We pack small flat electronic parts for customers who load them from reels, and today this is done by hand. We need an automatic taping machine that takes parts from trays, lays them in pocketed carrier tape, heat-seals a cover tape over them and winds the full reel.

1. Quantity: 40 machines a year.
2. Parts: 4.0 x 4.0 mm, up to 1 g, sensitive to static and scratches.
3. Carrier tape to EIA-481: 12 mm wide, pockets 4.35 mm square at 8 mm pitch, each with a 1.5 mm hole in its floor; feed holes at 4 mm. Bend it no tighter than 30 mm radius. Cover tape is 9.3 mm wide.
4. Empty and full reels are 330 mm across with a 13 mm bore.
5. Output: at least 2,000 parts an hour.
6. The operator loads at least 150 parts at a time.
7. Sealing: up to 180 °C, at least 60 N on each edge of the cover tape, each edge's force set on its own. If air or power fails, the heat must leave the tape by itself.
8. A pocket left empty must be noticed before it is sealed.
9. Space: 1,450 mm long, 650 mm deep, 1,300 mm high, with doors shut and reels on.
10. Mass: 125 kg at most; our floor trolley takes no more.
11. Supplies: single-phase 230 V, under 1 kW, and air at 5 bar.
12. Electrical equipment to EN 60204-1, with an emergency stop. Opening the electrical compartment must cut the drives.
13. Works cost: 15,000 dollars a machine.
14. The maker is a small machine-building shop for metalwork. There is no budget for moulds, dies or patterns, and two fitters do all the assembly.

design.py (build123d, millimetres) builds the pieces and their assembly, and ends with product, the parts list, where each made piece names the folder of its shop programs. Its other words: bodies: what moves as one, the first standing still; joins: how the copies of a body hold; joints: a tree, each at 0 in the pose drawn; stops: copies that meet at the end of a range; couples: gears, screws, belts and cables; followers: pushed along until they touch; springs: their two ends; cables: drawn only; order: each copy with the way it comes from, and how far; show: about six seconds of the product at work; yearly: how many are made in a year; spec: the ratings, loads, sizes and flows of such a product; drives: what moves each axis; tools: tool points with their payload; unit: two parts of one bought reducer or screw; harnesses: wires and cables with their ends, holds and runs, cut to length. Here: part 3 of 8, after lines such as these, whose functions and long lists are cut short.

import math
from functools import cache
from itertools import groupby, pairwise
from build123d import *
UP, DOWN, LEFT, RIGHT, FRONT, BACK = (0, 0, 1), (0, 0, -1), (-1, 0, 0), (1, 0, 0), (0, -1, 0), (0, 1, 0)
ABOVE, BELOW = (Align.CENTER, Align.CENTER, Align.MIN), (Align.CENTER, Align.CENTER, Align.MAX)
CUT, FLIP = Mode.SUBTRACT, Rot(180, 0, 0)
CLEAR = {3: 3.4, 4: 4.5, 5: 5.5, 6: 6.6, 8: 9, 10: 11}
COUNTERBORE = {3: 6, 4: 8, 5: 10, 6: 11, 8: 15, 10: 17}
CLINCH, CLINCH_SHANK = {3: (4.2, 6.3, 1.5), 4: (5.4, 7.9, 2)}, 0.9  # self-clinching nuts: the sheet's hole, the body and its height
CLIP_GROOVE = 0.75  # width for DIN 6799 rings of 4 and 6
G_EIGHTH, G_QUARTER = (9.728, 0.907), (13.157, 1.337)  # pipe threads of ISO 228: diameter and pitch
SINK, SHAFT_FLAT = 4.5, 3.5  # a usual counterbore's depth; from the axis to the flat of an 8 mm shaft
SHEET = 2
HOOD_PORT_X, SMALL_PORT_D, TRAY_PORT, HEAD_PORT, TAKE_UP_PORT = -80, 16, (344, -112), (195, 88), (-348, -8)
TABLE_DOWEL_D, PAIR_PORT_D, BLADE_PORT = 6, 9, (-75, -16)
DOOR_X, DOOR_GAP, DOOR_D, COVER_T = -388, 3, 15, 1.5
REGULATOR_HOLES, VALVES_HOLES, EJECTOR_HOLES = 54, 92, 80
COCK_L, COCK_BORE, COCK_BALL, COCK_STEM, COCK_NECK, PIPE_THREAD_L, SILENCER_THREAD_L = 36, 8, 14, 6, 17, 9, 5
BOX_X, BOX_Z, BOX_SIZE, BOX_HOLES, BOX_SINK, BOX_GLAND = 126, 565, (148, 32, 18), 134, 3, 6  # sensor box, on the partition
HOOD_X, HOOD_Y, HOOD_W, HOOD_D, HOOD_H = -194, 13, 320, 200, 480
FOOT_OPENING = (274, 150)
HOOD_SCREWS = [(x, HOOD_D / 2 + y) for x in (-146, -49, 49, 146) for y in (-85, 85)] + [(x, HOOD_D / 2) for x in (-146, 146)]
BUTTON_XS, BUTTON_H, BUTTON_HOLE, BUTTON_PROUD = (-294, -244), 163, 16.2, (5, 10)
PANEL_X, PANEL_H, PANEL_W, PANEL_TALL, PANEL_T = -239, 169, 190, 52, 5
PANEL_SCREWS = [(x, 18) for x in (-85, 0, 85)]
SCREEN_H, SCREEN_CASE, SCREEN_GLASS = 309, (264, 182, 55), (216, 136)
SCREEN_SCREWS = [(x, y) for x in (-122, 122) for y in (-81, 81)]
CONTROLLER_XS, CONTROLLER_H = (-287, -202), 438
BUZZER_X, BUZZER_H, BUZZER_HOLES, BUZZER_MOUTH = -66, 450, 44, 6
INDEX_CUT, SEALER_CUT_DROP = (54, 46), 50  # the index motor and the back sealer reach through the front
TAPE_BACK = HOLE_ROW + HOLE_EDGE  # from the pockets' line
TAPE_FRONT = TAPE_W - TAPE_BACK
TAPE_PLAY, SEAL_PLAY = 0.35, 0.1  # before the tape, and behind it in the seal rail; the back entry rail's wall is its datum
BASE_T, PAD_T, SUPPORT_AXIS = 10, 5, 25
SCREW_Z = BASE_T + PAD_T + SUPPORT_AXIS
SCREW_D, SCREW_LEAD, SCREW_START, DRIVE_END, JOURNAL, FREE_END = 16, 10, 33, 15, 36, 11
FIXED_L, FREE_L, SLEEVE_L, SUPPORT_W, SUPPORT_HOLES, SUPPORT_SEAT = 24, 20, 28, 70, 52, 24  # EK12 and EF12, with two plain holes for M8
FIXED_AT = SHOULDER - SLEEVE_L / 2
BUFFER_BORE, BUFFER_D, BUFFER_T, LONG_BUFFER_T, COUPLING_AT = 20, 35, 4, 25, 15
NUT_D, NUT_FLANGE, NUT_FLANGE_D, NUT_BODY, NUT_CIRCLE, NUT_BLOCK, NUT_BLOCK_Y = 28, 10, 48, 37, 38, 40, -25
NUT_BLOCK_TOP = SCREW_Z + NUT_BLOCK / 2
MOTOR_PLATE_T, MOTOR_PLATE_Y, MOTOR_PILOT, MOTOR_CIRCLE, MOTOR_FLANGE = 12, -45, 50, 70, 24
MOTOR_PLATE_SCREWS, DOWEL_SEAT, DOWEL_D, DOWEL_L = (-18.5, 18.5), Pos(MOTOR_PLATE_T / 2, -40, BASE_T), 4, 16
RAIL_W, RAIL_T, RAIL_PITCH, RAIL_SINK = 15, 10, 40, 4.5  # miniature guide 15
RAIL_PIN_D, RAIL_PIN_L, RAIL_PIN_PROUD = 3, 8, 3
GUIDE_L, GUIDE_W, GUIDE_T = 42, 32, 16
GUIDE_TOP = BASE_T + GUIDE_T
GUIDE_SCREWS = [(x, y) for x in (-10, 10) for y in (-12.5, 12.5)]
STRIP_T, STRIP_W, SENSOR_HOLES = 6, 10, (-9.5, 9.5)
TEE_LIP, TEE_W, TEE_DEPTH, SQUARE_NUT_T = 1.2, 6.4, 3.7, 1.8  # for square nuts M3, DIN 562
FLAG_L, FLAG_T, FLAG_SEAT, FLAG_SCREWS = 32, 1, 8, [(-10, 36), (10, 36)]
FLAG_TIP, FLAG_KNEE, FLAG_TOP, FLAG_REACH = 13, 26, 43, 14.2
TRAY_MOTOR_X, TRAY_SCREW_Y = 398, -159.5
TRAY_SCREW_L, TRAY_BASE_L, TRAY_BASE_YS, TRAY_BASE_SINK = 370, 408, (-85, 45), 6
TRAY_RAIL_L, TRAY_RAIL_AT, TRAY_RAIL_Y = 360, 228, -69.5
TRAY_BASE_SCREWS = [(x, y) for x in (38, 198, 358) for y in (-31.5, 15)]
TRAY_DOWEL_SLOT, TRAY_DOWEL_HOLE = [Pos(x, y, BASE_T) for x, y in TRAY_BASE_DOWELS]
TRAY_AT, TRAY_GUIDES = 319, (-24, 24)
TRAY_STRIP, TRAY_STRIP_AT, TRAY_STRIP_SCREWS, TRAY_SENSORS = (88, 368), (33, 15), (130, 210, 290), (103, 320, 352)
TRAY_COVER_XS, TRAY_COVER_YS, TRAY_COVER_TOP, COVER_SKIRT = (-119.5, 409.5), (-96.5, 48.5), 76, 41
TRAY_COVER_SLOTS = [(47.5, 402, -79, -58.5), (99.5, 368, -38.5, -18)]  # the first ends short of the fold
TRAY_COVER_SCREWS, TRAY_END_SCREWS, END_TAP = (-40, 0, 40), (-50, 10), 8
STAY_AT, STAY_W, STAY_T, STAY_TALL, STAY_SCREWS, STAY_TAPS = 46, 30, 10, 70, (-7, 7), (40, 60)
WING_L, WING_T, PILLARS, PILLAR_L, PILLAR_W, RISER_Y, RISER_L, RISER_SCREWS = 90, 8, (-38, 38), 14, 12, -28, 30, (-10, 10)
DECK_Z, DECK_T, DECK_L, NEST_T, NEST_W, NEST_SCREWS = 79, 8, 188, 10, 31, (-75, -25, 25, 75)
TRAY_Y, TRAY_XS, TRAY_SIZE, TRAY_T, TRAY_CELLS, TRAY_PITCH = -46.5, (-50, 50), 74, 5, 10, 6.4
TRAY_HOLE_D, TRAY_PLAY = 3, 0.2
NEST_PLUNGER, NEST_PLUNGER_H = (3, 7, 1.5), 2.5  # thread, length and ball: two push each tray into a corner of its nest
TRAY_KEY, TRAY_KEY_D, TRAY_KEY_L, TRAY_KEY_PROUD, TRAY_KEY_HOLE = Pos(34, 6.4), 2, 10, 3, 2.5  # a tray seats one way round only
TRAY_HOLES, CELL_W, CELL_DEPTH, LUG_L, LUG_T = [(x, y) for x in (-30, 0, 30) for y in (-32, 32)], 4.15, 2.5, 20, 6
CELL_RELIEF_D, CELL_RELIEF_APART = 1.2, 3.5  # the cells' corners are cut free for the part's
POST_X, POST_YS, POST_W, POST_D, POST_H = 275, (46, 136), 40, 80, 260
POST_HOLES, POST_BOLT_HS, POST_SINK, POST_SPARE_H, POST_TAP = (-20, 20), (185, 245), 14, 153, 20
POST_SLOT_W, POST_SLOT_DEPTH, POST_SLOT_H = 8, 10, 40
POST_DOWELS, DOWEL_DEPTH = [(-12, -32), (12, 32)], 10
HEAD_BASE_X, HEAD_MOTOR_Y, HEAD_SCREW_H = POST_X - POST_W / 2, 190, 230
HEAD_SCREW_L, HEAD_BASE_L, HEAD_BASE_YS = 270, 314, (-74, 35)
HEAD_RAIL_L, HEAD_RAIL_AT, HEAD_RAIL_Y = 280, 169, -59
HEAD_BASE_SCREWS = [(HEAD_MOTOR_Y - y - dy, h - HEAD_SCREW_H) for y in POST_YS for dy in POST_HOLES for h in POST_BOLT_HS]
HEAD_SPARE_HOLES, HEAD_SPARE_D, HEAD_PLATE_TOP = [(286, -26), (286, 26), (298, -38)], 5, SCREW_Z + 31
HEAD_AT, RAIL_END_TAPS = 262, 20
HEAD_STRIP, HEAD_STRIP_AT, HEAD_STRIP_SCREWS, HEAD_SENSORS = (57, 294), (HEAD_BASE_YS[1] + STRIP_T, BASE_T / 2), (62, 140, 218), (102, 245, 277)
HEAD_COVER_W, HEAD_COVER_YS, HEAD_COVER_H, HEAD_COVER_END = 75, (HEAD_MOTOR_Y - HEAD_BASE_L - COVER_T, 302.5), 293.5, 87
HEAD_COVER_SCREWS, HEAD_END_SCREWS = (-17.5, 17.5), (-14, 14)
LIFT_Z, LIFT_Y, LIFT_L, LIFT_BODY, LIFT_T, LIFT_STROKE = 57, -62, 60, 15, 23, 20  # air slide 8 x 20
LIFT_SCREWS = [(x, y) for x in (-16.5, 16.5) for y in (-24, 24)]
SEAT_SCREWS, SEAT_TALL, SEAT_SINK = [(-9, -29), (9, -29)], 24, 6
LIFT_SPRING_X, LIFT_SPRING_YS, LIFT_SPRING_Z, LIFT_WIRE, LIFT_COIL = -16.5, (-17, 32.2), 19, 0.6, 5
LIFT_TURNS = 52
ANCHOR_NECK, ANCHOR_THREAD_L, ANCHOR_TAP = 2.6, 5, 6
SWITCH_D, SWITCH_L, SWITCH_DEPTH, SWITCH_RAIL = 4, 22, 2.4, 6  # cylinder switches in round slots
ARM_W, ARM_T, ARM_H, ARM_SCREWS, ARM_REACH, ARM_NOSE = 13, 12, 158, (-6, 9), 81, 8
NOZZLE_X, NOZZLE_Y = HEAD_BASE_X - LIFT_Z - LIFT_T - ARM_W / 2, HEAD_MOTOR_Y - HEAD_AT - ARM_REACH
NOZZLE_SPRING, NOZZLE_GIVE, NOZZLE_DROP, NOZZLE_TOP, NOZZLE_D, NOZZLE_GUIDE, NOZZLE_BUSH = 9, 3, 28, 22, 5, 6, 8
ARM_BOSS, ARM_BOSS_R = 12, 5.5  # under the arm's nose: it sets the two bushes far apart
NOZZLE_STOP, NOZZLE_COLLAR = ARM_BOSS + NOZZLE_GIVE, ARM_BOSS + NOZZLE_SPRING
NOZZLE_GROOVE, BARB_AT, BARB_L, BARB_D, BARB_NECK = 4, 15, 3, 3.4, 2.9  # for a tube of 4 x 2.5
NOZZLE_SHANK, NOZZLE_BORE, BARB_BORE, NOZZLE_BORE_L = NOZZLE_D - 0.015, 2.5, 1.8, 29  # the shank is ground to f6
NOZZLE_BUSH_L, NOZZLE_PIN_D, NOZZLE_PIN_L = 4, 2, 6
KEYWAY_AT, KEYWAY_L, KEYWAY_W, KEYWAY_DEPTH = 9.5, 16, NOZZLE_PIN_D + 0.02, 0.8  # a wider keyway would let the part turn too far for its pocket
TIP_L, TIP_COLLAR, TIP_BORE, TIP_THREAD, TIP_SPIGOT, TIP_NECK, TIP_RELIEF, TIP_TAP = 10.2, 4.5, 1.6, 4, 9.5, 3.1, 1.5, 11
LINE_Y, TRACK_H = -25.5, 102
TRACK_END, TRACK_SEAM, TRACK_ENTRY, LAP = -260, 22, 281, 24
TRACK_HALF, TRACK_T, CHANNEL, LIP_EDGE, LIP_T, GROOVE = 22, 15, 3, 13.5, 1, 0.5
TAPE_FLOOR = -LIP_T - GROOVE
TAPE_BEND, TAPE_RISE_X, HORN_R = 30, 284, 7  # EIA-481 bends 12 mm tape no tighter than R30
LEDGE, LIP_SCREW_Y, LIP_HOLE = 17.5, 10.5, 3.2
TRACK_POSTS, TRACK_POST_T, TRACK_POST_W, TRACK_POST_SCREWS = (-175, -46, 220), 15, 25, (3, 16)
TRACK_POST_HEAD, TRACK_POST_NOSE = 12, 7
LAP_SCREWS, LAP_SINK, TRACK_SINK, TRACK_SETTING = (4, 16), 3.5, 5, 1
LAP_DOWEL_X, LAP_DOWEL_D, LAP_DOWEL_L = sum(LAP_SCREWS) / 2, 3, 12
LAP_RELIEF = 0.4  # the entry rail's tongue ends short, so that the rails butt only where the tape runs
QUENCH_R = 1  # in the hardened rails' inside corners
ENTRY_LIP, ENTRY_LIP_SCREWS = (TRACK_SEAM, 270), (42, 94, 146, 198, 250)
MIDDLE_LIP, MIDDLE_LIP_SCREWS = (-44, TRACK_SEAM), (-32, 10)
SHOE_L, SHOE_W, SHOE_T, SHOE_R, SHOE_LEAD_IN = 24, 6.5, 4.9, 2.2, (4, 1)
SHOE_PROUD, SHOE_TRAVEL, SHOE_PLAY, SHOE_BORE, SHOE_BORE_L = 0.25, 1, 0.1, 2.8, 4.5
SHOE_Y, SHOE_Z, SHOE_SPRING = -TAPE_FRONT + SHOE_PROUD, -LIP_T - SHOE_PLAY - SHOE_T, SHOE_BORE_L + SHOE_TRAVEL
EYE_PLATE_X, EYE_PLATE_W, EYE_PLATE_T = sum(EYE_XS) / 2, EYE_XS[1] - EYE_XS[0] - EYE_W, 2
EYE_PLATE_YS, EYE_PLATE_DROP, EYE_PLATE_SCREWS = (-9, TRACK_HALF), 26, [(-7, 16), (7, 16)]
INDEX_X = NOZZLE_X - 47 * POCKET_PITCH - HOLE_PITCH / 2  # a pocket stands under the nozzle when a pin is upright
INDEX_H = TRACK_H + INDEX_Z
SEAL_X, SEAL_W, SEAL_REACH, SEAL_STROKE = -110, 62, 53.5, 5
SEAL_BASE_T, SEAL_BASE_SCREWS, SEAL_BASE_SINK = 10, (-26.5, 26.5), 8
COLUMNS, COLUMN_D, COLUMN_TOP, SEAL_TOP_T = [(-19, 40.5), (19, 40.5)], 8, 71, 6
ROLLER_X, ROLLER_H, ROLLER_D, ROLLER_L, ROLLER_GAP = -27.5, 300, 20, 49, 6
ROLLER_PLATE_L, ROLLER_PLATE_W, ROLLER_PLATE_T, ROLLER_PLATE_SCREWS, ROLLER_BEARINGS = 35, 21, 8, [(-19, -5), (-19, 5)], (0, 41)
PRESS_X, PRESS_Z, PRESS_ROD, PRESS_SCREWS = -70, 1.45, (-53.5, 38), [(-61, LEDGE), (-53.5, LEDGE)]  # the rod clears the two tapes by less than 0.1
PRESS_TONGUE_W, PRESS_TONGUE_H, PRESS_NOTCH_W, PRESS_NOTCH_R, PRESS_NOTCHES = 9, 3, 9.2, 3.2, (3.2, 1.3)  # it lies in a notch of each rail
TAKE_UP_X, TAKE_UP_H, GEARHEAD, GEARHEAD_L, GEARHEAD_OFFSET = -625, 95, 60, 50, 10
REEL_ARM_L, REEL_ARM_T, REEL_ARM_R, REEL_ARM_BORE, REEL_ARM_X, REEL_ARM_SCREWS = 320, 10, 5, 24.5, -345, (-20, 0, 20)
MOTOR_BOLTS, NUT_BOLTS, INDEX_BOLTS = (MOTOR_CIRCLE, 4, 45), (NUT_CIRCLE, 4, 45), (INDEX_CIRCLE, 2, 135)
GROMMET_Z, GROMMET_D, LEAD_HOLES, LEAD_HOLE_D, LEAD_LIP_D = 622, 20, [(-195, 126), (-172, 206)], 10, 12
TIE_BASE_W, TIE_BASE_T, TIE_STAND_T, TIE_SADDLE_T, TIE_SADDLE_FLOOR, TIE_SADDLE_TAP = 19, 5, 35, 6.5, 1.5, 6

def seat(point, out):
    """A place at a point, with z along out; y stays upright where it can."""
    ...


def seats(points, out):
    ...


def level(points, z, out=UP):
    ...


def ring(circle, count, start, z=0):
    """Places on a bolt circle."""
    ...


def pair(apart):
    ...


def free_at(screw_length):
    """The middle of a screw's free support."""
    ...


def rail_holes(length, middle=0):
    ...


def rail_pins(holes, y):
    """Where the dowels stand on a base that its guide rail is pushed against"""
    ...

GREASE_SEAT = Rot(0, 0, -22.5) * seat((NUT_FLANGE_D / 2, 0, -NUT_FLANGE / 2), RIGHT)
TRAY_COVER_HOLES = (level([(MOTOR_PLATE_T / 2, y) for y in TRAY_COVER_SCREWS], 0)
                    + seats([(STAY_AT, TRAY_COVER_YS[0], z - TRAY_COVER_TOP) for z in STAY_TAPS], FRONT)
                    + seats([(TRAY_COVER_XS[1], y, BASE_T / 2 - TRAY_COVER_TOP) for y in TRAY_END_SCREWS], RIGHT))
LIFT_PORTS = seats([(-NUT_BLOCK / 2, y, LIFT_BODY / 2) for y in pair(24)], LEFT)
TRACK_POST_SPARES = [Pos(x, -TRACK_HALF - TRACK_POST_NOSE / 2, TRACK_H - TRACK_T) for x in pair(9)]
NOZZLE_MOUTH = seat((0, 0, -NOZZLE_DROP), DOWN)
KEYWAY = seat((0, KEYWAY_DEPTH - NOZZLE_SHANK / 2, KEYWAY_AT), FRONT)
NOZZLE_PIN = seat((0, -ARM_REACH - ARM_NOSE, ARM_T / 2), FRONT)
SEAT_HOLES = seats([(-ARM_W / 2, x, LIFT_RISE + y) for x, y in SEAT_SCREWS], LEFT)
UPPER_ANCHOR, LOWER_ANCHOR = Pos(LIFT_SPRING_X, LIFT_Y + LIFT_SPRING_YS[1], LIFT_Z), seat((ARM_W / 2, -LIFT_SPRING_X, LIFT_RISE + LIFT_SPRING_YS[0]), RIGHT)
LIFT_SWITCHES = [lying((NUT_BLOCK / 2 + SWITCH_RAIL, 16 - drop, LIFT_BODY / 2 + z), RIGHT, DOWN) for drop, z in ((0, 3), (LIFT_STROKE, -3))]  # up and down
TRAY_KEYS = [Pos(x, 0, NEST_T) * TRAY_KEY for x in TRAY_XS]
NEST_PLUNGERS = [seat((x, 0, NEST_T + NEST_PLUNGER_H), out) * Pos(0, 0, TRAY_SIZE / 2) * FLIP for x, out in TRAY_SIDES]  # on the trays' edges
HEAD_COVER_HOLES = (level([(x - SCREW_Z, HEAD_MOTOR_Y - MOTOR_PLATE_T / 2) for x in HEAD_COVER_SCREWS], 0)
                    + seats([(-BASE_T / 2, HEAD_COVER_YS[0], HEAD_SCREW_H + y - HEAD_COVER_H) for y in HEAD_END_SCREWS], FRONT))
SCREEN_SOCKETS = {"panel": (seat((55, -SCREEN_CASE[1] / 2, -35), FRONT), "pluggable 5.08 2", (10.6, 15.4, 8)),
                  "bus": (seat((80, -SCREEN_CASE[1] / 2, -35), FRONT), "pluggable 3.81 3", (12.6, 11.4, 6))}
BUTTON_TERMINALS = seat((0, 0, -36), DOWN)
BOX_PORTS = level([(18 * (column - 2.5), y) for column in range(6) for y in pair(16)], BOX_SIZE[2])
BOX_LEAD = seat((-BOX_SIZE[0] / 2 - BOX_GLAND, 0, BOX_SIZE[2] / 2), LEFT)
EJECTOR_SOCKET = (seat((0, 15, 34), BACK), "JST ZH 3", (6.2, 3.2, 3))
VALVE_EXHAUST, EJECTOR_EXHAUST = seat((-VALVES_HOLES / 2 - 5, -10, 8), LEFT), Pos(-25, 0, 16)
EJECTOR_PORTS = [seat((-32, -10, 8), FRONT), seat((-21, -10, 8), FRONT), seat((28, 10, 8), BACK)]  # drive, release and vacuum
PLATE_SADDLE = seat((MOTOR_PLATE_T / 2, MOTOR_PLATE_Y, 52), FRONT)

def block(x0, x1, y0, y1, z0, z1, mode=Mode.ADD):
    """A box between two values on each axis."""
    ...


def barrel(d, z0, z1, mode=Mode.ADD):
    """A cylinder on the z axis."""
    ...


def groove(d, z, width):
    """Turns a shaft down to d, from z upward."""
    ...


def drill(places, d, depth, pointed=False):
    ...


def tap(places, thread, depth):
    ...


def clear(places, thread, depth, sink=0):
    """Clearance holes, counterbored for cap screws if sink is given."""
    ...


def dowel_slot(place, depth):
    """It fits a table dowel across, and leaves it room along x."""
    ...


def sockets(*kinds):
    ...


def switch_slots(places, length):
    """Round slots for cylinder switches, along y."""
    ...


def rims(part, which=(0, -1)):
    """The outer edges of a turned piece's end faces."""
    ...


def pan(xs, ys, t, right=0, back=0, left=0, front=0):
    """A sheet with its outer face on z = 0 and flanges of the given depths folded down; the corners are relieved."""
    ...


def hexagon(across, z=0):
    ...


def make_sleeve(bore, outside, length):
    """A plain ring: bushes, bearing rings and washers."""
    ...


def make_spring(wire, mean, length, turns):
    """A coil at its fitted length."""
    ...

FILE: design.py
def make_ejector():
    with BuildPart() as ejector:
        Box(EJECTOR_HOLES + 10, 20, 16, align=ABOVE)
        block(-15, 15, -15, 15, 16, 42)  # vacuum switch
        block(-11, 11, -2, 11, 41, 42, CUT)
        drill(EJECTOR_PORTS, 4.2, 10)
        tap(EJECTOR_PORTS[1:2], 5, 5)
        drill([EJECTOR_EXHAUST], G_EIGHTH[0], SILENCER_THREAD_L + 0.5)
        sockets(EJECTOR_SOCKET)
        clear([Pos(x, 0, 16) for x in pair(EJECTOR_HOLES)], 4, 16)
    return ejector.part


def make_sensor_box():
    length, width, depth = BOX_SIZE
    with BuildPart() as box:
        with BuildSketch():
            RectangleRounded(length, width, 5)
        extrude(amount=depth)
        with Locations(BOX_LEAD):
            barrel(11, -BOX_GLAND, 0)
        drill(BOX_PORTS, 8.2, 7.5)  # M8 sockets, IEC 61076-2-104
        clear([Pos(x, 0, depth) for x in pair(BOX_HOLES)], 4, depth, BOX_SINK)
    return box.part

# ---------------------------------------------------------------- Hood and controls

def make_hood():
    """Its front lies on z = 0, with y up from the table."""
    with BuildPart() as hood:
        pan(pair(HOOD_W), (0, HOOD_H - SHEET), SHEET, right=HOOD_D, left=HOOD_D)
        with Locations((-HOOD_X, 0)):
            with Locations((INDEX_X, INDEX_H)):
                Box(*INDEX_CUT, SHEET, align=BELOW, mode=CUT)
            block(SEAL_X - SEAL_W / 2 - 2, SEAL_X + SEAL_W / 2 + 2, TRACK_H - SEALER_CUT_DROP, TRACK_H + COLUMN_TOP + SEAL_TOP_T + 3, -SHEET, 0, CUT)
            with Locations(*[(x, CONTROLLER_H) for x in CONTROLLER_XS]):
                Box(45, 45, SHEET, align=BELOW, mode=CUT)  # IEC 61554, 48 x 48
            drill(level([(x, BUTTON_H) for x in BUTTON_XS], 0), BUTTON_HOLE, SHEET)
            drill([Pos(BUZZER_X, BUZZER_H)], BUZZER_MOUTH, SHEET)
            drill(level(LEAD_HOLES, 0), LEAD_HOLE_D, SHEET)
            clear(level([(BUZZER_X, BUZZER_H + y) for y in pair(BUZZER_HOLES)], 0), 3, SHEET)
            clear(level([(REEL_ARM_X, TAKE_UP_H + y) for y in REEL_ARM_SCREWS], 0), 5, SHEET)
            clear(level([(ROLLER_X + x, ROLLER_H + y) for x, y in ROLLER_PLATE_SCREWS], 0), 4, SHEET)
            drill(level([(PANEL_X + x, PANEL_H + y) for x, y in PANEL_SCREWS], 0), CLINCH[4][0], SHEET)
        with Locations((0, SCREEN_H)):
            Box(SCREEN_GLASS[0] + 1, SCREEN_GLASS[1] + 1, SHEET, align=BELOW, mode=CUT)
            clear(level(SCREEN_SCREWS, 0), 4, SHEET)
    return hood.part


def make_hood_top():
    with BuildPart() as top:
        block(*pair(HOOD_W), 0, HOOD_D, -SHEET, 0)
        fillet(top.edges().filter_by(Axis.Z).group_by(Axis.Y)[0], 2 * SHEET)
    return top.part


def make_hood_foot():
    with BuildPart() as foot:
        block(*pair(HOOD_W - 2 * SHEET), SHEET, HOOD_D, 0, SHEET)
        fillet(foot.edges().filter_by(Axis.Z).group_by(Axis.Y)[0], SHEET + 0.5)
        with Locations((0, HOOD_D / 2)):
            Box(*FOOT_OPENING, SHEET, align=ABOVE, mode=CUT)
        clear(level(HOOD_SCREWS, SHEET), 5, SHEET)
    return foot.part


def make_button_panel():
    with BuildPart() as panel:
        with BuildSketch():
            RectangleRounded(PANEL_W, PANEL_TALL, 2)
        extrude(amount=PANEL_T)
        drill(level([(x - PANEL_X, BUTTON_H - PANEL_H) for x in BUTTON_XS], PANEL_T), BUTTON_HOLE, PANEL_T)
        clear(level(PANEL_SCREWS, PANEL_T), 4, PANEL_T)
    return panel.part


@cache
def make_button_collar(d, proud):
    with BuildPart() as collar:
        barrel(16, -20, 0)
        barrel(d, 0, proud)
        barrel(12.1, proud - 14, proud, CUT)
    return collar.part


@cache
def make_button_contacts():
    with BuildPart() as contacts:
        barrel(27, -36, 0)
        drill([Pos()], 16, 15)
        with Locations(BUTTON_TERMINALS):
            with GridLocations(5, 1, 4, 1):
                Box(3, 4, 6, align=BELOW, mode=CUT)
    return contacts.part


def make_stop_cap():
    with BuildPart() as cap:
        barrel(24, -1, 10)
        fillet(rims(cap, [-1]), 4)
        barrel(22.4, -1, 3, CUT)
        barrel(12, -10, 3)
    return cap.part


def make_start_cap():
    with BuildPart() as cap:
        barrel(12, -10, 2)
        barrel(22, 2, 4)
        fillet(rims(cap, [-1]), 1)
    return cap.part


def make_touch_panel():
    with BuildPart() as panel:
        Box(*SCREEN_CASE, align=BELOW)
        tap(level(SCREEN_SCREWS, 0), 4, 8)
        sockets(*SCREEN_SOCKETS.values())
    return panel.part


def make_touch_glass():
    with BuildPart() as glass:
        Box(*SCREEN_GLASS, SHEET, align=ABOVE)
    return glass.part


@cache
def make_temperature_controller():
    with BuildPart() as controller:
        Box(48, 48, 10, align=ABOVE)
        chamfer(controller.edges().group_by(Axis.Z)[-1], 1)
        Box(44.6, 44.6, 84, align=BELOW)
        block(-19, 19, -6, 19, 9.5, 10, CUT)  # display
        with Locations((0, -15, 10)):
            with GridLocations(10, 1, 4, 1):
                Cylinder(3, 1, mode=CUT)  # keys
        with Locations((0, 0, -84)):
            with GridLocations(32, 6.2, 2, 6):
                Box(8, 5, 6, mode=CUT)  # terminals
    return controller.part


@cache
def make_controller_clamp():
    with BuildPart() as clamp:
        Box(50, 50, 10, align=BELOW)
        Box(44.6, 44.6, 10, align=BELOW, mode=CUT)
    return clamp.part


def make_buzzer():
    with BuildPart() as buzzer:
        Box(54, 54, 19, align=BELOW)
        drill([Pos()], 6, 6)
        tap([Pos(0, y) for y in pair(BUZZER_HOLES)], 3, 8)
    return buzzer.part


# ---------------------------------------------------------------- What both screw slides have

def slide_base(length, ys, screw_length, rail_y, holes):
    block(0, length, *ys, 0, BASE_T)
    clear(level([(MOTOR_PLATE_T / 2, y) for y in MOTOR_PLATE_SCREWS], 0, DOWN), 4, BASE_T, SINK)
    drill([DOWEL_SEAT], DOWEL_D, BASE_T)
    tap(level([(x, y) for x in (FIXED_AT, free_at(screw_length)) for y in pair(SUPPORT_HOLES)], BASE_T), 8, BASE_T)
    tap(level([(x, rail_y) for x in holes], BASE_T), 3, BASE_T)
    drill(rail_pins(holes, rail_y), RAIL_PIN_D, BASE_T)


def motor_plate(y1, top):
    """Takes a 60 mm servo flange: pilot 50, four M4 on a circle of 70."""
    block(0, MOTOR_PLATE_T, MOTOR_PLATE_Y, y1, BASE_T, top)
    with Locations(seat((0, 0, SCREW_Z), LEFT)):
        drill([Pos()], MOTOR_PILOT, MOTOR_PLATE_T)
        tap(ring(*MOTOR_BOLTS), 4, MOTOR_PLATE_T)
    tap(level([(MOTOR_PLATE_T / 2, y) for y in MOTOR_PLATE_SCREWS], BASE_T, DOWN), 4, 9)
    drill([DOWEL_SEAT * FLIP], DOWEL_D, DOWEL_L / 2 + 1.5)


def nut_housing(strip_at):
    """The block round the ball nut, with the flag's seat on its side."""
    side = strip_at[0] - FLAG_SEAT
    block(*pair(NUT_BLOCK), NUT_BLOCK_Y, side, NUT_BLOCK_TOP - NUT_BLOCK, NUT_BLOCK_TOP)
    with Locations(seat((-NUT_BLOCK / 2, 0, SCREW_Z), LEFT)):
        drill([Pos()], NUT_D, NUT_BLOCK)
        tap(ring(*NUT_BOLTS), 5, 14)
    tap(seats([(x, side, strip_at[1] + z) for x, z in FLAG_SCREWS], BACK), 3, 6)


def sensor_strip(ends):
    """The sensors are set along its T-slot."""
    block(*ends, -STRIP_T, 0, *pair(STRIP_W))
    block(*ends, -TEE_LIP, 0, *pair(CLEAR[3]), CUT)
    block(*ends, -TEE_DEPTH, -TEE_LIP, *pair(TEE_W), CUT)


@cache
def make_support_pad():
    with BuildPart() as pad:
        Box(FREE_L, SUPPORT_W, PAD_T, align=ABOVE)
        clear([Pos(0, y, PAD_T) for y in pair(SUPPORT_HOLES)], 8, PAD_T)
    return pad.part


def support_block(length, bore):
    with BuildPart() as support:
        block(*pair(SUPPORT_W), -SUPPORT_AXIS, -1, *pair(length))
        block(-18, 18, -1, 18, *pair(length))
        chamfer(support.edges().filter_by(Axis.Z).group_by(Axis.Y)[-1], 2)
        Hole(bore / 2)
        clear(seats([(x, -1, 0) for x in pair(SUPPORT_HOLES)], BACK), 8, SUPPORT_SEAT)
    return support.part


@cache
def make_fixed_support():
    with BuildPart() as support:
        add(support_block(FIXED_L, 19.1))
        barrel(24.1, -8.05, 8.05, CUT)
    return support.part


@cache
def make_fixed_bearings():
    """The inner rings of the angular contact pair, between their collars."""
    with BuildPart() as rings:
        barrel(19, *pair(SLEEVE_L))
        barrel(24, -8, 8)
        Hole(6)
    return rings.part


@cache
def make_free_support():
    return support_block(FREE_L, 26)


@cache
def make_screw_lock_nut():
    with BuildPart() as nut:
        Box(19, 19, 8, align=BELOW)
        chamfer(nut.edges().filter_by(Axis.Z), 2)
        Hole(6)
    return nut.part


def make_ball_screw(length):
    """Its shoulder lies on z = 0; the ends are machined for EK12 and EF12."""
    thread = length - DRIVE_END - JOURNAL - FREE_END
    with BuildPart() as screw:
        barrel(SCREW_D, 0, thread)
        barrel(12, -JOURNAL, 0)
        barrel(10, -JOURNAL - DRIVE_END, thread + FREE_END)
        chamfer(rims(screw), 0.5)
        groove(9.6, thread + 8, 1.1)
    return screw.part


@cache
def make_ball_nut():
    with BuildPart() as nut:
        barrel(NUT_FLANGE_D, -NUT_FLANGE, 0)
        Box(NUT_FLANGE_D, NUT_BLOCK, NUT_FLANGE, align=BELOW, mode=Mode.INTERSECT)
        barrel(NUT_D - 0.02, 0, NUT_BODY)
        chamfer(rims(nut, [-1]), 0.8)
        Hole(SCREW_D / 2 + 0.2)
        clear(ring(*NUT_BOLTS) + ring(NUT_CIRCLE, 2, 0), 5, NUT_FLANGE)
        drill(ring(*NUT_BOLTS, -SINK), 9, NUT_FLANGE)
        tap([GREASE_SEAT], 6, 4.5)
        drill([GREASE_SEAT], 2, NUT_FLANGE_D / 2)
    return nut.part


def make_buffer(t=BUFFER_T):
    return make_sleeve(BUFFER_BORE, BUFFER_D, t)


@cache
def make_coupling():
    """Disc coupling with two clamp hubs, 11 to 10."""
    with BuildPart() as coupling:
        barrel(30, 0, 12)
        barrel(24, 12, 20)
        barrel(30, 14, 18)
        barrel(30, 20, 32)
        barrel(11, 0, 16.5, CUT)
        barrel(10, 16.5, 32, CUT)
        with Locations((0, 0, 0), (0, 0, 22)):
            block(-0.5, 0.5, 0, 15, 0, 10, CUT)
            drill([seat((15, 10, 5), RIGHT)], 6, 10)
    return coupling.part


@cache
def make_slide_motor():
    """200 W servo; its flange lies on z = 0 and its sockets face -y."""
    with BuildPart() as motor:
        Box(60, 60, 98, align=BELOW)
        with Locations(*ring(*MOTOR_BOLTS, -MOTOR_FLANGE)):
            barrel(9, -80, 0, CUT)
            block(0, 10, -4.5, 4.5, -80, 0, CUT)
        barrel(MOTOR_PILOT - 0.02, 0, 3)
        with Locations((0, -37, -60.5), (0, -37, -89.5)):
            Box(30, 14, 15)
        clear(ring(*MOTOR_BOLTS), 4, MOTOR_FLANGE)
        barrel(11.1, -70, 3, CUT)
    return motor.part


@cache
def make_motor_shaft(d, out, inside, flat=0):
    with BuildPart() as shaft:
        barrel(d, -inside, out)
        chamfer(rims(shaft, [-1]), 0.5)
        if flat:
            block(SHAFT_FLAT, d, -d, d, out - flat, out, CUT)
    return shaft.part


def rail_section(play=0):
    half, waist = RAIL_W / 2 + play, 6.3 + play
    with BuildSketch(Plane.YZ) as section:
        Polygon((0, 0), (half, 0), (half, 4.5), (waist, 5.8), (waist, 6.8), (half, 8), (half, RAIL_T + play), (0, RAIL_T + play), align=None)
        mirror(about=Plane.YZ)
    return section.sketch


def make_guide_rail(length):
    with BuildPart() as rail:
        extrude(rail_section(), length / 2, both=True)
        clear([Pos(x, 0, RAIL_T) for x in rail_holes(length)], 3, RAIL_T, RAIL_SINK)
    return rail.part


@cache
def make_guide_block():
    with BuildPart() as guide:
        block(-13.5, 13.5, *pair(GUIDE_W), 4, GUIDE_T)
        block(*pair(GUIDE_L), *pair(GUIDE_W - 1), 4, GUIDE_T - 0.6)  # end caps with wipers
        extrude(rail_section(0.05), GUIDE_L, both=True, mode=CUT)
        tap(level(GUIDE_SCREWS, GUIDE_T), 3, 4.5)
        drill([Rot(0, 0, angle) * seat((GUIDE_L / 2, 0, GUIDE_T - 3), RIGHT) for angle in (0, 180)], 2, 5)  # for the grease needle
    return guide.part


@cache
def make_slot_sensor():
    with BuildPart() as sensor:
        block(-13, 13, 0, 3, -3.2, 3.2)
        block(-3.2, 3.2, 0, 13.4, -3.2, 20)
        block(-3.2, 3.2, 4.2, 9.2, 11, 20, CUT)
        block(-2, 2, 1.5, 12, -8, -3.2)
        clear(seats([(x, 3, 0) for x in SENSOR_HOLES], BACK), 3, 3)
    return sensor.part


@cache
def make_sensor_flag():
    """A Z of sheet: its foot lies on y = 0, its blade runs through the sensors' slots."""
    inner, outer = [(FLAG_REACH, FLAG_KNEE), (FLAG_T, FLAG_KNEE + FLAG_T)], [(0, FLAG_KNEE), (FLAG_REACH + FLAG_T, FLAG_KNEE + FLAG_T)]
    with BuildPart() as flag:
        with BuildSketch(Plane.YZ) as section:
            Polygon((0, FLAG_TOP), outer[0], inner[0], (FLAG_REACH, FLAG_TIP), (FLAG_REACH + FLAG_T, FLAG_TIP), outer[1], inner[1], (FLAG_T, FLAG_TOP), align=None)
            for corners, radius in ((inner, FLAG_T), (outer, 2 * FLAG_T)):
                fillet([section.vertices().sort_by_distance(corner)[0] for corner in corners], radius)
        extrude(amount=FLAG_L / 2, both=True)
        clear(seats([(x, FLAG_T, z) for x, z in FLAG_SCREWS], BACK), 3, FLAG_T)
    return flag.part


# ---------------------------------------------------------------- Tray slide

def make_tray_base():
    with BuildPart() as base:
        slide_base(TRAY_BASE_L, TRAY_BASE_YS, TRAY_SCREW_L, TRAY_RAIL_Y, rail_holes(TRAY_RAIL_L, TRAY_RAIL_AT))
        with BuildSketch():
            with Locations((sum(TRAY_STRIP) / 2, TRAY_STRIP_AT[0] + 20)):
                RectangleRounded(TRAY_STRIP[1] - TRAY_STRIP[0], 40, 6)  # room for the sensors
        extrude(amount=BASE_T, mode=CUT)
        drill([Pos(TRAY_MOTOR_X - TRAY_PORT[0], TRAY_SCREW_Y - TRAY_PORT[1], BASE_T)], SMALL_PORT_D, BASE_T)
        clear(level(TRAY_BASE_SCREWS, BASE_T), 6, BASE_T, TRAY_BASE_SINK)
        drill([TRAY_DOWEL_HOLE], TABLE_DOWEL_D, BASE_T)
        dowel_slot(TRAY_DOWEL_SLOT, BASE_T)
        tap(level([(x, TRAY_STRIP_AT[0] - STRIP_T / 2) for x in TRAY_STRIP_SCREWS], BASE_T), 3, BASE_T)
        tap(seats([(STAY_AT + x, TRAY_BASE_YS[0], BASE_T / 2) for x in STAY_SCREWS], FRONT), 4, 9)
        tap(seats([(TRAY_BASE_L, y, BASE_T / 2) for y in TRAY_END_SCREWS], RIGHT), 3, END_TAP)
    return base.part


def make_tray_motor_plate():
    top = TRAY_COVER_TOP - COVER_T
    with BuildPart() as plate:
        motor_plate(TRAY_BASE_YS[1], top)
        tap(level([(MOTOR_PLATE_T / 2, y) for y in TRAY_COVER_SCREWS], top), 3, 10)
        tap([PLATE_SADDLE], 3, TIE_SADDLE_TAP)
    return plate.part


def make_tray_sensor_strip():
    with BuildPart() as strip:
        sensor_strip(TRAY_STRIP)
        clear(level([(x, -STRIP_T / 2) for x in TRAY_STRIP_SCREWS], STRIP_W / 2), 3, STRIP_W)
    return strip.part


def make_tray_saddle():
    wing = GUIDE_TOP + WING_T
    with BuildPart() as saddle:
        block(*pair(WING_L), TRAY_RAIL_Y - GUIDE_W / 2, TRAY_RAIL_Y + GUIDE_W / 2, GUIDE_TOP, wing)
        block(*pair(NUT_BLOCK), TRAY_RAIL_Y, NUT_BLOCK_Y, GUIDE_TOP, wing)
        fillet(saddle.edges().filter_by(Axis.Z).group_by(Axis.Y)[1].sort_by(Axis.X)[1:3], 8.5)
        block(*pair(NUT_BLOCK), RISER_Y - PILLAR_W / 2, NUT_BLOCK_Y, GUIDE_TOP, NUT_BLOCK_TOP)
        block(*pair(RISER_L), RISER_Y - PILLAR_W / 2, RISER_Y + PILLAR_W / 2, NUT_BLOCK_TOP, DECK_Z)  # rises through the cover's front slot
        nut_housing(TRAY_STRIP_AT)
        clear(level([(at + x, TRAY_RAIL_Y + y) for at in TRAY_GUIDES for x, y in GUIDE_SCREWS], wing), 3, WING_T)
        tap(level([(x, TRAY_RAIL_Y) for x in PILLARS], wing), 4, WING_T)
        tap(level([(x, RISER_Y) for x in RISER_SCREWS], DECK_Z), 4, 10)
    return saddle.part


@cache
def make_tray_pillar():
    tall = DECK_Z - GUIDE_TOP - WING_T
    with BuildPart() as pillar:
        Box(PILLAR_L, PILLAR_W, tall, align=BELOW)
        clear([Pos()], 4, tall)
    return pillar.part


def make_tray_deck():
    with BuildPart() as deck:
        block(*pair(DECK_L), TRAY_Y - NEST_W / 2, RISER_Y + PILLAR_W / 2, 0, DECK_T)
        block(*pair(WING_L), TRAY_RAIL_Y - PILLAR_W / 2, TRAY_Y, 0, DECK_T)
        fillet(deck.edges().filter_by(Axis.Z).group_by(Axis.Y)[1].sort_by(Axis.X)[1:3], 3.5)
        clear(level([(x, TRAY_RAIL_Y) for x in PILLARS] + [(x, RISER_Y) for x in RISER_SCREWS], DECK_T), 4, DECK_T, SINK)
        tap(level([(x, TRAY_Y) for x in NEST_SCREWS], DECK_T), 4, DECK_T)
    return deck.part


def make_tray_nest():
    """A spine with two cross arms; each tray is pushed against the middle block and the lug nearer the track."""
    with BuildPart() as nest:
        with BuildSketch() as outline:
            Rectangle(DECK_L, NEST_W)
            with Locations(*[(x, 0) for x in TRAY_XS]):
                Rectangle(LUG_L, TRAY_SIZE + 2 * LUG_T)
            fillet([v for v in outline.vertices() if abs(v.Y) < NEST_W and abs(v.X) < DECK_L / 2 - 1], 3.5)
        extrude(amount=NEST_T + TRAY_T)
        with Locations(*[(x + math.copysign(TRAY_PLAY / 2, x), TRAY_PLAY / 2, NEST_T) for x in TRAY_XS]):
            Box(TRAY_SIZE + TRAY_PLAY, TRAY_SIZE + TRAY_PLAY, TRAY_T, align=ABOVE, mode=CUT)
        clear([Pos(x, 0, NEST_T) for x in NEST_SCREWS], 4, NEST_T, NEST_T / 2)
        drill(TRAY_KEYS, TRAY_KEY_D, NEST_T)
        tap(NEST_PLUNGERS, *NEST_PLUNGER[:2])
    return nest.part


@cache
def make_tray():
    """88 cells for parts of 4 x 4, closer than the tape's pockets of 4.35; the middle and the six index holes stay free."""
    edge = TRAY_PITCH * (TRAY_CELLS - 1) / 2
    steps = [TRAY_PITCH * k - edge for k in range(TRAY_CELLS)]
    cells = [(x, y) for x in steps for y in steps if all(math.dist((x, y), free) > TRAY_PITCH for free in [(0, 0), *TRAY_HOLES])]
    with BuildSketch() as cell:
        Rectangle(CELL_W, CELL_W)
        with GridLocations(CELL_RELIEF_APART, CELL_RELIEF_APART, 2, 2):
            Circle(CELL_RELIEF_D / 2)
    with BuildPart() as tray:
        with BuildSketch():
            RectangleRounded(TRAY_SIZE, TRAY_SIZE, 1.5)
        extrude(amount=TRAY_T)
        with BuildSketch(Plane.XY.offset(TRAY_T)):
            with Locations(*cells):
                add(cell.sketch)
        extrude(amount=-CELL_DEPTH, mode=CUT)
        drill(level(TRAY_HOLES, TRAY_T), TRAY_HOLE_D, TRAY_T)
        drill([TRAY_KEY * FLIP], TRAY_KEY_HOLE, TRAY_KEY_PROUD + 0.5)
    return tray.part


def make_cover_stay():
    with BuildPart() as stay:
        block(*pair(STAY_W), -STAY_T, 0, 0, STAY_TALL)
        clear(seats([(x, -STAY_T, BASE_T / 2) for x in STAY_SCREWS], FRONT), 4, STAY_T, STAY_T / 2)
        tap(seats([(0, -STAY_T, z) for z in STAY_TAPS], FRONT), 3, STAY_T)
    return stay.part


def make_tray_cover():
    end = TRAY_COVER_TOP - 0.5
    with BuildPart() as cover:
        pan(TRAY_COVER_XS, TRAY_COVER_YS, COVER_T, end, COVER_SKIRT, end, COVER_SKIRT)
        for slot in TRAY_COVER_SLOTS:
            block(*slot, -COVER_T, 0, CUT)
        clear(TRAY_COVER_HOLES, 3, COVER_T)
    return cover.part


# ---------------------------------------------------------------- Head slide and pick-up

@cache
def make_post():
    with BuildPart() as post:
        Box(POST_W, POST_D, POST_H, align=ABOVE)
        with GridLocations(POST_W, POST_HOLES[1] - POST_HOLES[0], 2, 2):
            Box(2 * POST_SLOT_DEPTH, POST_SLOT_W, POST_SLOT_H, align=ABOVE, mode=CUT)  # slots for foot brackets
        with GridLocations(1, POST_D, 1, 2):
            Box(POST_SLOT_W, 2 * POST_SLOT_DEPTH, POST_SLOT_H, align=ABOVE, mode=CUT)
        slot_ends = post.edges().filter_by_position(Axis.Z, POST_SLOT_H - 1, POST_SLOT_H + 1)
        fillet(slot_ends.group_by(SortBy.LENGTH)[-1], 2.5)
        tap(level([(0, y) for y in POST_HOLES], 0, DOWN), 8, POST_TAP)
        drill(level(POST_DOWELS, 0, DOWN), TABLE_DOWEL_D, DOWEL_DEPTH, pointed=True)
        clear(seats([(POST_W / 2, y, h) for y in POST_HOLES for h in POST_BOLT_HS], RIGHT), 6, POST_W, POST_SINK)
        clear(seats([(POST_W / 2, y, POST_SPARE_H) for y in POST_HOLES], RIGHT), 6, POST_W)
    return post.part


def make_head_base():
    with BuildPart() as base:
        slide_base(HEAD_BASE_L, HEAD_BASE_YS, HEAD_SCREW_L, HEAD_RAIL_Y, rail_holes(HEAD_RAIL_L, HEAD_RAIL_AT))
        tap(level(HEAD_BASE_SCREWS, BASE_T), 6, BASE_T)
        drill(level(HEAD_SPARE_HOLES, BASE_T), HEAD_SPARE_D, BASE_T)
        tap(level([(rail_holes(HEAD_RAIL_L, HEAD_RAIL_AT)[-1], HEAD_RAIL_Y + y) for y in pair(RAIL_END_TAPS)], BASE_T), 3, BASE_T)
        tap(seats([(x, HEAD_BASE_YS[1], BASE_T / 2) for x in HEAD_STRIP_SCREWS], BACK), 3, 8)
        tap(seats([(HEAD_BASE_L, y, BASE_T / 2) for y in HEAD_END_SCREWS], RIGHT), 3, END_TAP)
    return base.part


def make_head_motor_plate():
    top = HEAD_COVER_H - COVER_T - HEAD_SCREW_H
    with BuildPart() as plate:
        motor_plate(top, HEAD_PLATE_TOP)
        tap(seats([(MOTOR_PLATE_T / 2, top, SCREW_Z + z) for z in HEAD_COVER_SCREWS], BACK), 3, 8)
    return plate.part


def make_head_sensor_strip():
    with BuildPart() as strip:
        sensor_strip(HEAD_STRIP)
        clear(seats([(x, 0, 0) for x in HEAD_STRIP_SCREWS], BACK), 3, STRIP_T, TEE_DEPTH)
    return strip.part


def make_head_carriage():
    with BuildPart() as carriage:
        block(*pair(NUT_BLOCK), LIFT_Y - LIFT_L / 2, NUT_BLOCK_Y, GUIDE_TOP, LIFT_Z)
        nut_housing(HEAD_STRIP_AT)
        clear(level([(x, HEAD_RAIL_Y + y) for x, y in GUIDE_SCREWS], LIFT_Z), 3, LIFT_Z - GUIDE_TOP, SINK)
        tap(level([(x, LIFT_Y + y) for x, y in LIFT_SCREWS], LIFT_Z), 3, 8)
        tap([UPPER_ANCHOR], 3, ANCHOR_TAP)
    return carriage.part


def make_head_cover():
    with BuildPart() as cover:
        pan((-HEAD_COVER_W, 0), HEAD_COVER_YS, COVER_T, back=HEAD_COVER_END, left=COVER_SKIRT, front=HEAD_COVER_END)
        clear(HEAD_COVER_HOLES, 3, COVER_T)
    return cover.part


def make_air_slide():
    with BuildPart() as body:
        block(-NUT_BLOCK / 2, NUT_BLOCK / 2 + SWITCH_RAIL, *pair(LIFT_L), 0, LIFT_BODY)
        switch_slots(LIFT_SWITCHES, 2 * LIFT_L)
        block(-6.05, 6.05, -4 - LIFT_STROKE, 26, 4.95, 9.05, CUT)
        block(-3.05, 3.05, -4 - LIFT_STROKE, 26, 9, LIFT_BODY, CUT)
        clear(level(LIFT_SCREWS, LIFT_BODY), 3, LIFT_BODY, 5)
        tap(LIFT_PORTS, 5, 5)
    return body.part


def make_air_slide_table():
    with BuildPart() as table:
        block(-13, 13, -34, 26, LIFT_BODY + 0.3, LIFT_T)
        block(-3, 3, -4, 26, 9, LIFT_T)
        block(-6, 6, -4, 26, 5, 9)
        tap(level(SEAT_SCREWS, LIFT_T), 3, 6.5)
    return table.part


def make_arm_seat():
    with BuildPart() as arm_seat:
        Box(ARM_W, NUT_BLOCK, SEAT_TALL, align=BELOW)
        tap([Pos(0, y) for y in ARM_SCREWS], 4, 10)
        clear(SEAT_HOLES, 3, ARM_W, SEAT_SINK)
        tap([LOWER_ANCHOR], 3, ANCHOR_TAP)
    return arm_seat.part


def make_spring_anchor(neck_at):
    with BuildPart() as anchor:
        barrel(3, -ANCHOR_THREAD_L, 0)
        barrel(3.8, 0, neck_at + 2.5)
        chamfer(rims(anchor), 0.3)
        groove(ANCHOR_NECK, neck_at - 0.6, 1.2)
        extrude(hexagon(1.5, neck_at + 2.5), -1.5, mode=CUT)
    return anchor.part


def make_lift_spring():
    """Holds the nozzle up when the air fails; z = 0 is the lower anchor's axis"""
    span, r, hook = LIFT_SPRING_YS[1] - LIFT_SPRING_YS[0], LIFT_COIL / 2, 4
    eye = r - (LIFT_WIRE + ANCHOR_NECK) / 2
    with BuildPart() as spring:
        add(Pos(0, 0, hook - LIFT_WIRE / 2) * make_spring(LIFT_WIRE, LIFT_COIL, span - 2 * hook + LIFT_WIRE, LIFT_TURNS))
        for coil_end, middle, turn in ((hook, eye, -220), (span - hook, span - eye, 220)):
            with BuildLine(Plane.XZ) as path:
                Line((r, coil_end), (r, middle))
                CenterArc((0, middle), r, 0, turn)
            with BuildSketch(Plane.XY.offset(coil_end)):
                with Locations((r, 0)):
                    Circle(0.48 * LIFT_WIRE)
            sweep(path=path.line)
            with Locations((r, 0, coil_end)):
                Box(*3 * [1.2 * LIFT_WIRE])
    return spring.part

def make_nozzle_arm():
    with BuildPart() as arm:
        block(*pair(ARM_W), -ARM_REACH - ARM_NOSE, NUT_BLOCK / 2, 0, ARM_T)
        block(*pair(ARM_W), -ARM_REACH - ARM_NOSE, ARM_NOSE - ARM_REACH, -ARM_BOSS, 0)
        fillet(arm.edges().filter_by(Axis.X).sort_by_distance((0, ARM_NOSE - ARM_REACH, 0))[0], ARM_BOSS_R)
        clear([Pos(0, y, ARM_T) for y in ARM_SCREWS], 4, ARM_T, SINK)
        drill([Pos(0, -ARM_REACH, ARM_T)], NOZZLE_BUSH, ARM_T + ARM_BOSS)
        drill([NOZZLE_PIN], NOZZLE_PIN_D, ARM_NOSE)
    return arm.part


def make_nozzle_stem():
    """Hollow; z = 0 is the arm's underside, and the vacuum hose goes over its upper end"""
    with BuildPart() as stem:
        barrel(8, -NOZZLE_DROP, -NOZZLE_COLLAR)
        chamfer(rims(stem, [0]), 0.3)
        barrel(NOZZLE_GUIDE, -NOZZLE_COLLAR, -NOZZLE_STOP)
        barrel(NOZZLE_SHANK, -NOZZLE_STOP, BARB_AT)
        groove(NOZZLE_GROOVE, ARM_T, CLIP_GROOVE)
        barrel(BARB_NECK, BARB_AT, NOZZLE_TOP - BARB_L)
        with Locations((0, 0, NOZZLE_TOP)):
            Cone(BARB_D / 2, 1.25, BARB_L, align=BELOW)
        Hole(BARB_BORE / 2)
        drill([NOZZLE_MOUTH], NOZZLE_BORE, NOZZLE_BORE_L, pointed=True)
        tap([NOZZLE_MOUTH], TIP_THREAD, TIP_TAP)
        with BuildSketch(Plane(KEYWAY)):  # the arm's pin runs in it, so that the part keeps its angle
            SlotOverall(KEYWAY_L, KEYWAY_W, rotation=90)
        extrude(amount=KEYWAY_DEPTH + 1, mode=CUT)
    return stem.part


def make_nozzle_tip():
    """Screwed into the stem by hand; its shoulder seals on the stem's end"""
    with BuildPart() as tip:
        with BuildSketch(Plane.XZ):
            Polygon((0, -TIP_L), (1.5, -TIP_L), (1.5, -6), (3, -TIP_COLLAR), (3, 0), (0, 0), align=None)
        revolve(axis=Axis.Z)
        barrel(TIP_THREAD, 0, TIP_SPIGOT)
        chamfer(rims(tip, [-1]), 0.4)
        groove(TIP_NECK, 0, TIP_RELIEF)
        Hole(TIP_BORE / 2)
    return tip.part


def make_nozzle_spring():
    return make_spring(0.4, 7, NOZZLE_SPRING, 6)  # the tip meets a part with 1.3 to 1.8 N


# ---------------------------------------------------------------- Track and pin wheel

@cache
def make_track_post():
    top = TRACK_H - TRACK_T
    with BuildPart() as post:
        block(*pair(TRACK_POST_T), TRACK_HALF - TRACK_POST_W, TRACK_HALF, 0, top)
        block(*pair(TRACK_POST_T), -TRACK_HALF - TRACK_POST_NOSE, TRACK_HALF, top - TRACK_POST_HEAD, top)
        fillet(post.edges().filter_by(Axis.X).sort_by_distance((0, 0, top - TRACK_POST_HEAD))[0], 6)
        tap(level([(0, y) for y in TRACK_POST_SCREWS], 0, DOWN), 6, 14)
        tap([Pos(0, y, top) for y in (-LEDGE, LEDGE)], 3, 8)
        drill(TRACK_POST_SPARES, 3, 12)
    return post.part


def groove_edge(side, back_play=0):
    return TAPE_BACK + back_play if side > 0 else TAPE_FRONT + TAPE_PLAY


def track_rail(x0, x1, side, back_play=0):
    """One side of the track, with the lip's rebate and the groove for 12 mm tape; side is 1 at the back."""
    block(x0, x1, side * CHANNEL, side * TRACK_HALF, -TRACK_T, 0)
    block(x0, x1, 0, side * LIP_EDGE, -LIP_T, 0, CUT)
    block(x0, x1, 0, side * groove_edge(side, back_play), TAPE_FLOOR, 0, CUT)


def post_holes(xs, side):
    """The front rails have slots: they are pushed by hand to trim the 12 mm track, then clamped; the micrometer only gauges the width."""
    for d, depth in ((CLEAR[3], TRACK_T), (COUNTERBORE[3], TRACK_SINK)):
        with BuildSketch() as holes:
            with Locations(*[(x, side * LEDGE) for x in xs]):
                if side > 0:
                    Circle(d / 2)
                else:
                    SlotOverall(d + TRACK_SETTING, d, rotation=90)
        extrude(holes.sketch, -depth, mode=CUT)


def lap_edge(rail):
    """Where the entry rail's tongue ends under the seal rail."""
    return rail.edges().filter_by(Axis.Y).sort_by_distance((TRACK_SEAM - LAP, 0, -TRACK_T / 2))[0]


def entry_rail(side):
    nose, bend = TRACK_ENTRY - TRACK_T / 2, (TAPE_RISE_X - TAPE_BEND, TAPE_FLOOR - TAPE_BEND)
    with BuildPart() as rail:
        track_rail(TRACK_SEAM - LAP + LAP_RELIEF, TRACK_ENTRY, side)
        with BuildSketch(Plane.XZ):  # the tape comes up round this end
            with Locations((nose, -TRACK_T / 2)):
                Rectangle(TRACK_T, 2 * TRACK_T, align=(Align.MIN, Align.CENTER))
                Circle(TRACK_T / 2, mode=CUT)
        extrude(amount=TRACK_HALF, both=True, mode=CUT)
        with BuildSketch(Plane.XZ.offset(-side * CHANNEL)):  # a horn under the tape's ledge completes the bend
            with Locations(bend):
                Circle(TAPE_BEND)
                Rectangle(TAPE_BEND, TAPE_BEND - TRACK_T / 2, align=Align.MIN, mode=Mode.INTERSECT)
            with Locations((bend[0], -TRACK_T)):
                Rectangle(HORN_R, HORN_R, align=Align.MAX)
            with Locations((bend[0] - HORN_R, -TRACK_T - HORN_R)):
                Circle(HORN_R, mode=CUT)
        extrude(amount=-side * (groove_edge(side) - CHANNEL))
        with BuildSketch(Plane.XZ):
            with Locations(bend):
                Rectangle(2 * TAPE_BEND, TAPE_BEND + GROOVE, align=Align.MIN)
                Circle(TAPE_BEND, mode=CUT)
        extrude(amount=-side * groove_edge(side), mode=CUT)
        block(TRACK_SEAM - LAP, TRACK_SEAM, *pair(2 * TRACK_HALF), -TRACK_T / 2, 0, CUT)
        chamfer(lap_edge(rail), QUENCH_R)
        tap(level([(x, side * LEDGE) for x in LAP_SCREWS], 0), 3, TRACK_T)
        drill([Pos(LAP_DOWEL_X, side * LEDGE)], LAP_DOWEL_D, TRACK_T)
        tap(level([(x, side * LIP_SCREW_Y) for x in ENTRY_LIP_SCREWS], 0), 3, 8)
        post_holes(TRACK_POSTS[2:], side)
    return rail.part


def make_back_entry_rail():
    with BuildPart() as rail:
        add(entry_rail(1))
        tap(level([(EYE_PLATE_X + x, y) for x, y in EYE_PLATE_SCREWS], -TRACK_T, DOWN), 3, 6)
    return rail.part


def make_front_entry_rail():
    with BuildPart() as rail:
        add(entry_rail(-1))
        with BuildSketch():  # the edge shoe's pocket
            with Locations((NOZZLE_X, SHOE_Y)):
                RectangleRounded(SHOE_L + 2 * SHOE_PLAY, SHOE_W + SHOE_TRAVEL, SHOE_R, align=(Align.CENTER, Align.MAX))
        extrude(amount=SHOE_Z, mode=CUT)
    return rail.part


def make_edge_shoe():
    """Its face, y = 0, bears on the tape's front edge"""
    run, drop = SHOE_LEAD_IN
    half = SHOE_L / 2
    with BuildPart() as shoe:
        with BuildSketch() as outline:
            Polygon((-half, -SHOE_W), (half, -SHOE_W), (half, -drop), (half - run, 0), (run - half, 0), (-half, -drop), align=None)
            fillet(outline.vertices(), SHOE_R)
        extrude(amount=SHOE_T)
        drill([seat((0, -SHOE_W, SHOE_T / 2), FRONT)], SHOE_BORE, SHOE_BORE_L)
    return shoe.part


def make_shoe_spring():
    return make_spring(0.2, 2.3, SHOE_SPRING, 8)  # 0.8 N on the tape's edge


def seal_rail(rail, side, lip_screws):
    track_rail(TRACK_END, TRACK_SEAM, side, SEAL_PLAY)
    block(TRACK_SEAM - LAP, TRACK_SEAM, *pair(2 * TRACK_HALF), -TRACK_T, -TRACK_T / 2, CUT)
    fillet(lap_edge(rail), QUENCH_R)
    clear(level([(x, side * LEDGE) for x in LAP_SCREWS], 0), 3, TRACK_T, LAP_SINK)
    post_holes(TRACK_POSTS[:2], side)
    drill([Pos(LAP_DOWEL_X, side * LEDGE)], LAP_DOWEL_D, TRACK_T)
    with BuildSketch() as notch:
        with Locations((PRESS_X, side * TRACK_HALF + groove_edge(side, SEAL_PLAY) * (side > 0))):
            RectangleRounded(PRESS_NOTCH_W, 2 * TRACK_HALF, PRESS_NOTCH_R)
    extrude(notch.sketch, -PRESS_NOTCHES[side < 0], mode=CUT)
    tap(level([(x, side * LIP_SCREW_Y) for x in MIDDLE_LIP_SCREWS + lip_screws], 0), 3, 8)
    tap(seats([(SEAL_X + x, side * TRACK_HALF, -SEAL_BASE_T / 2) for x in SEAL_BASE_SCREWS], BACK if side > 0 else FRONT), 3, 8)
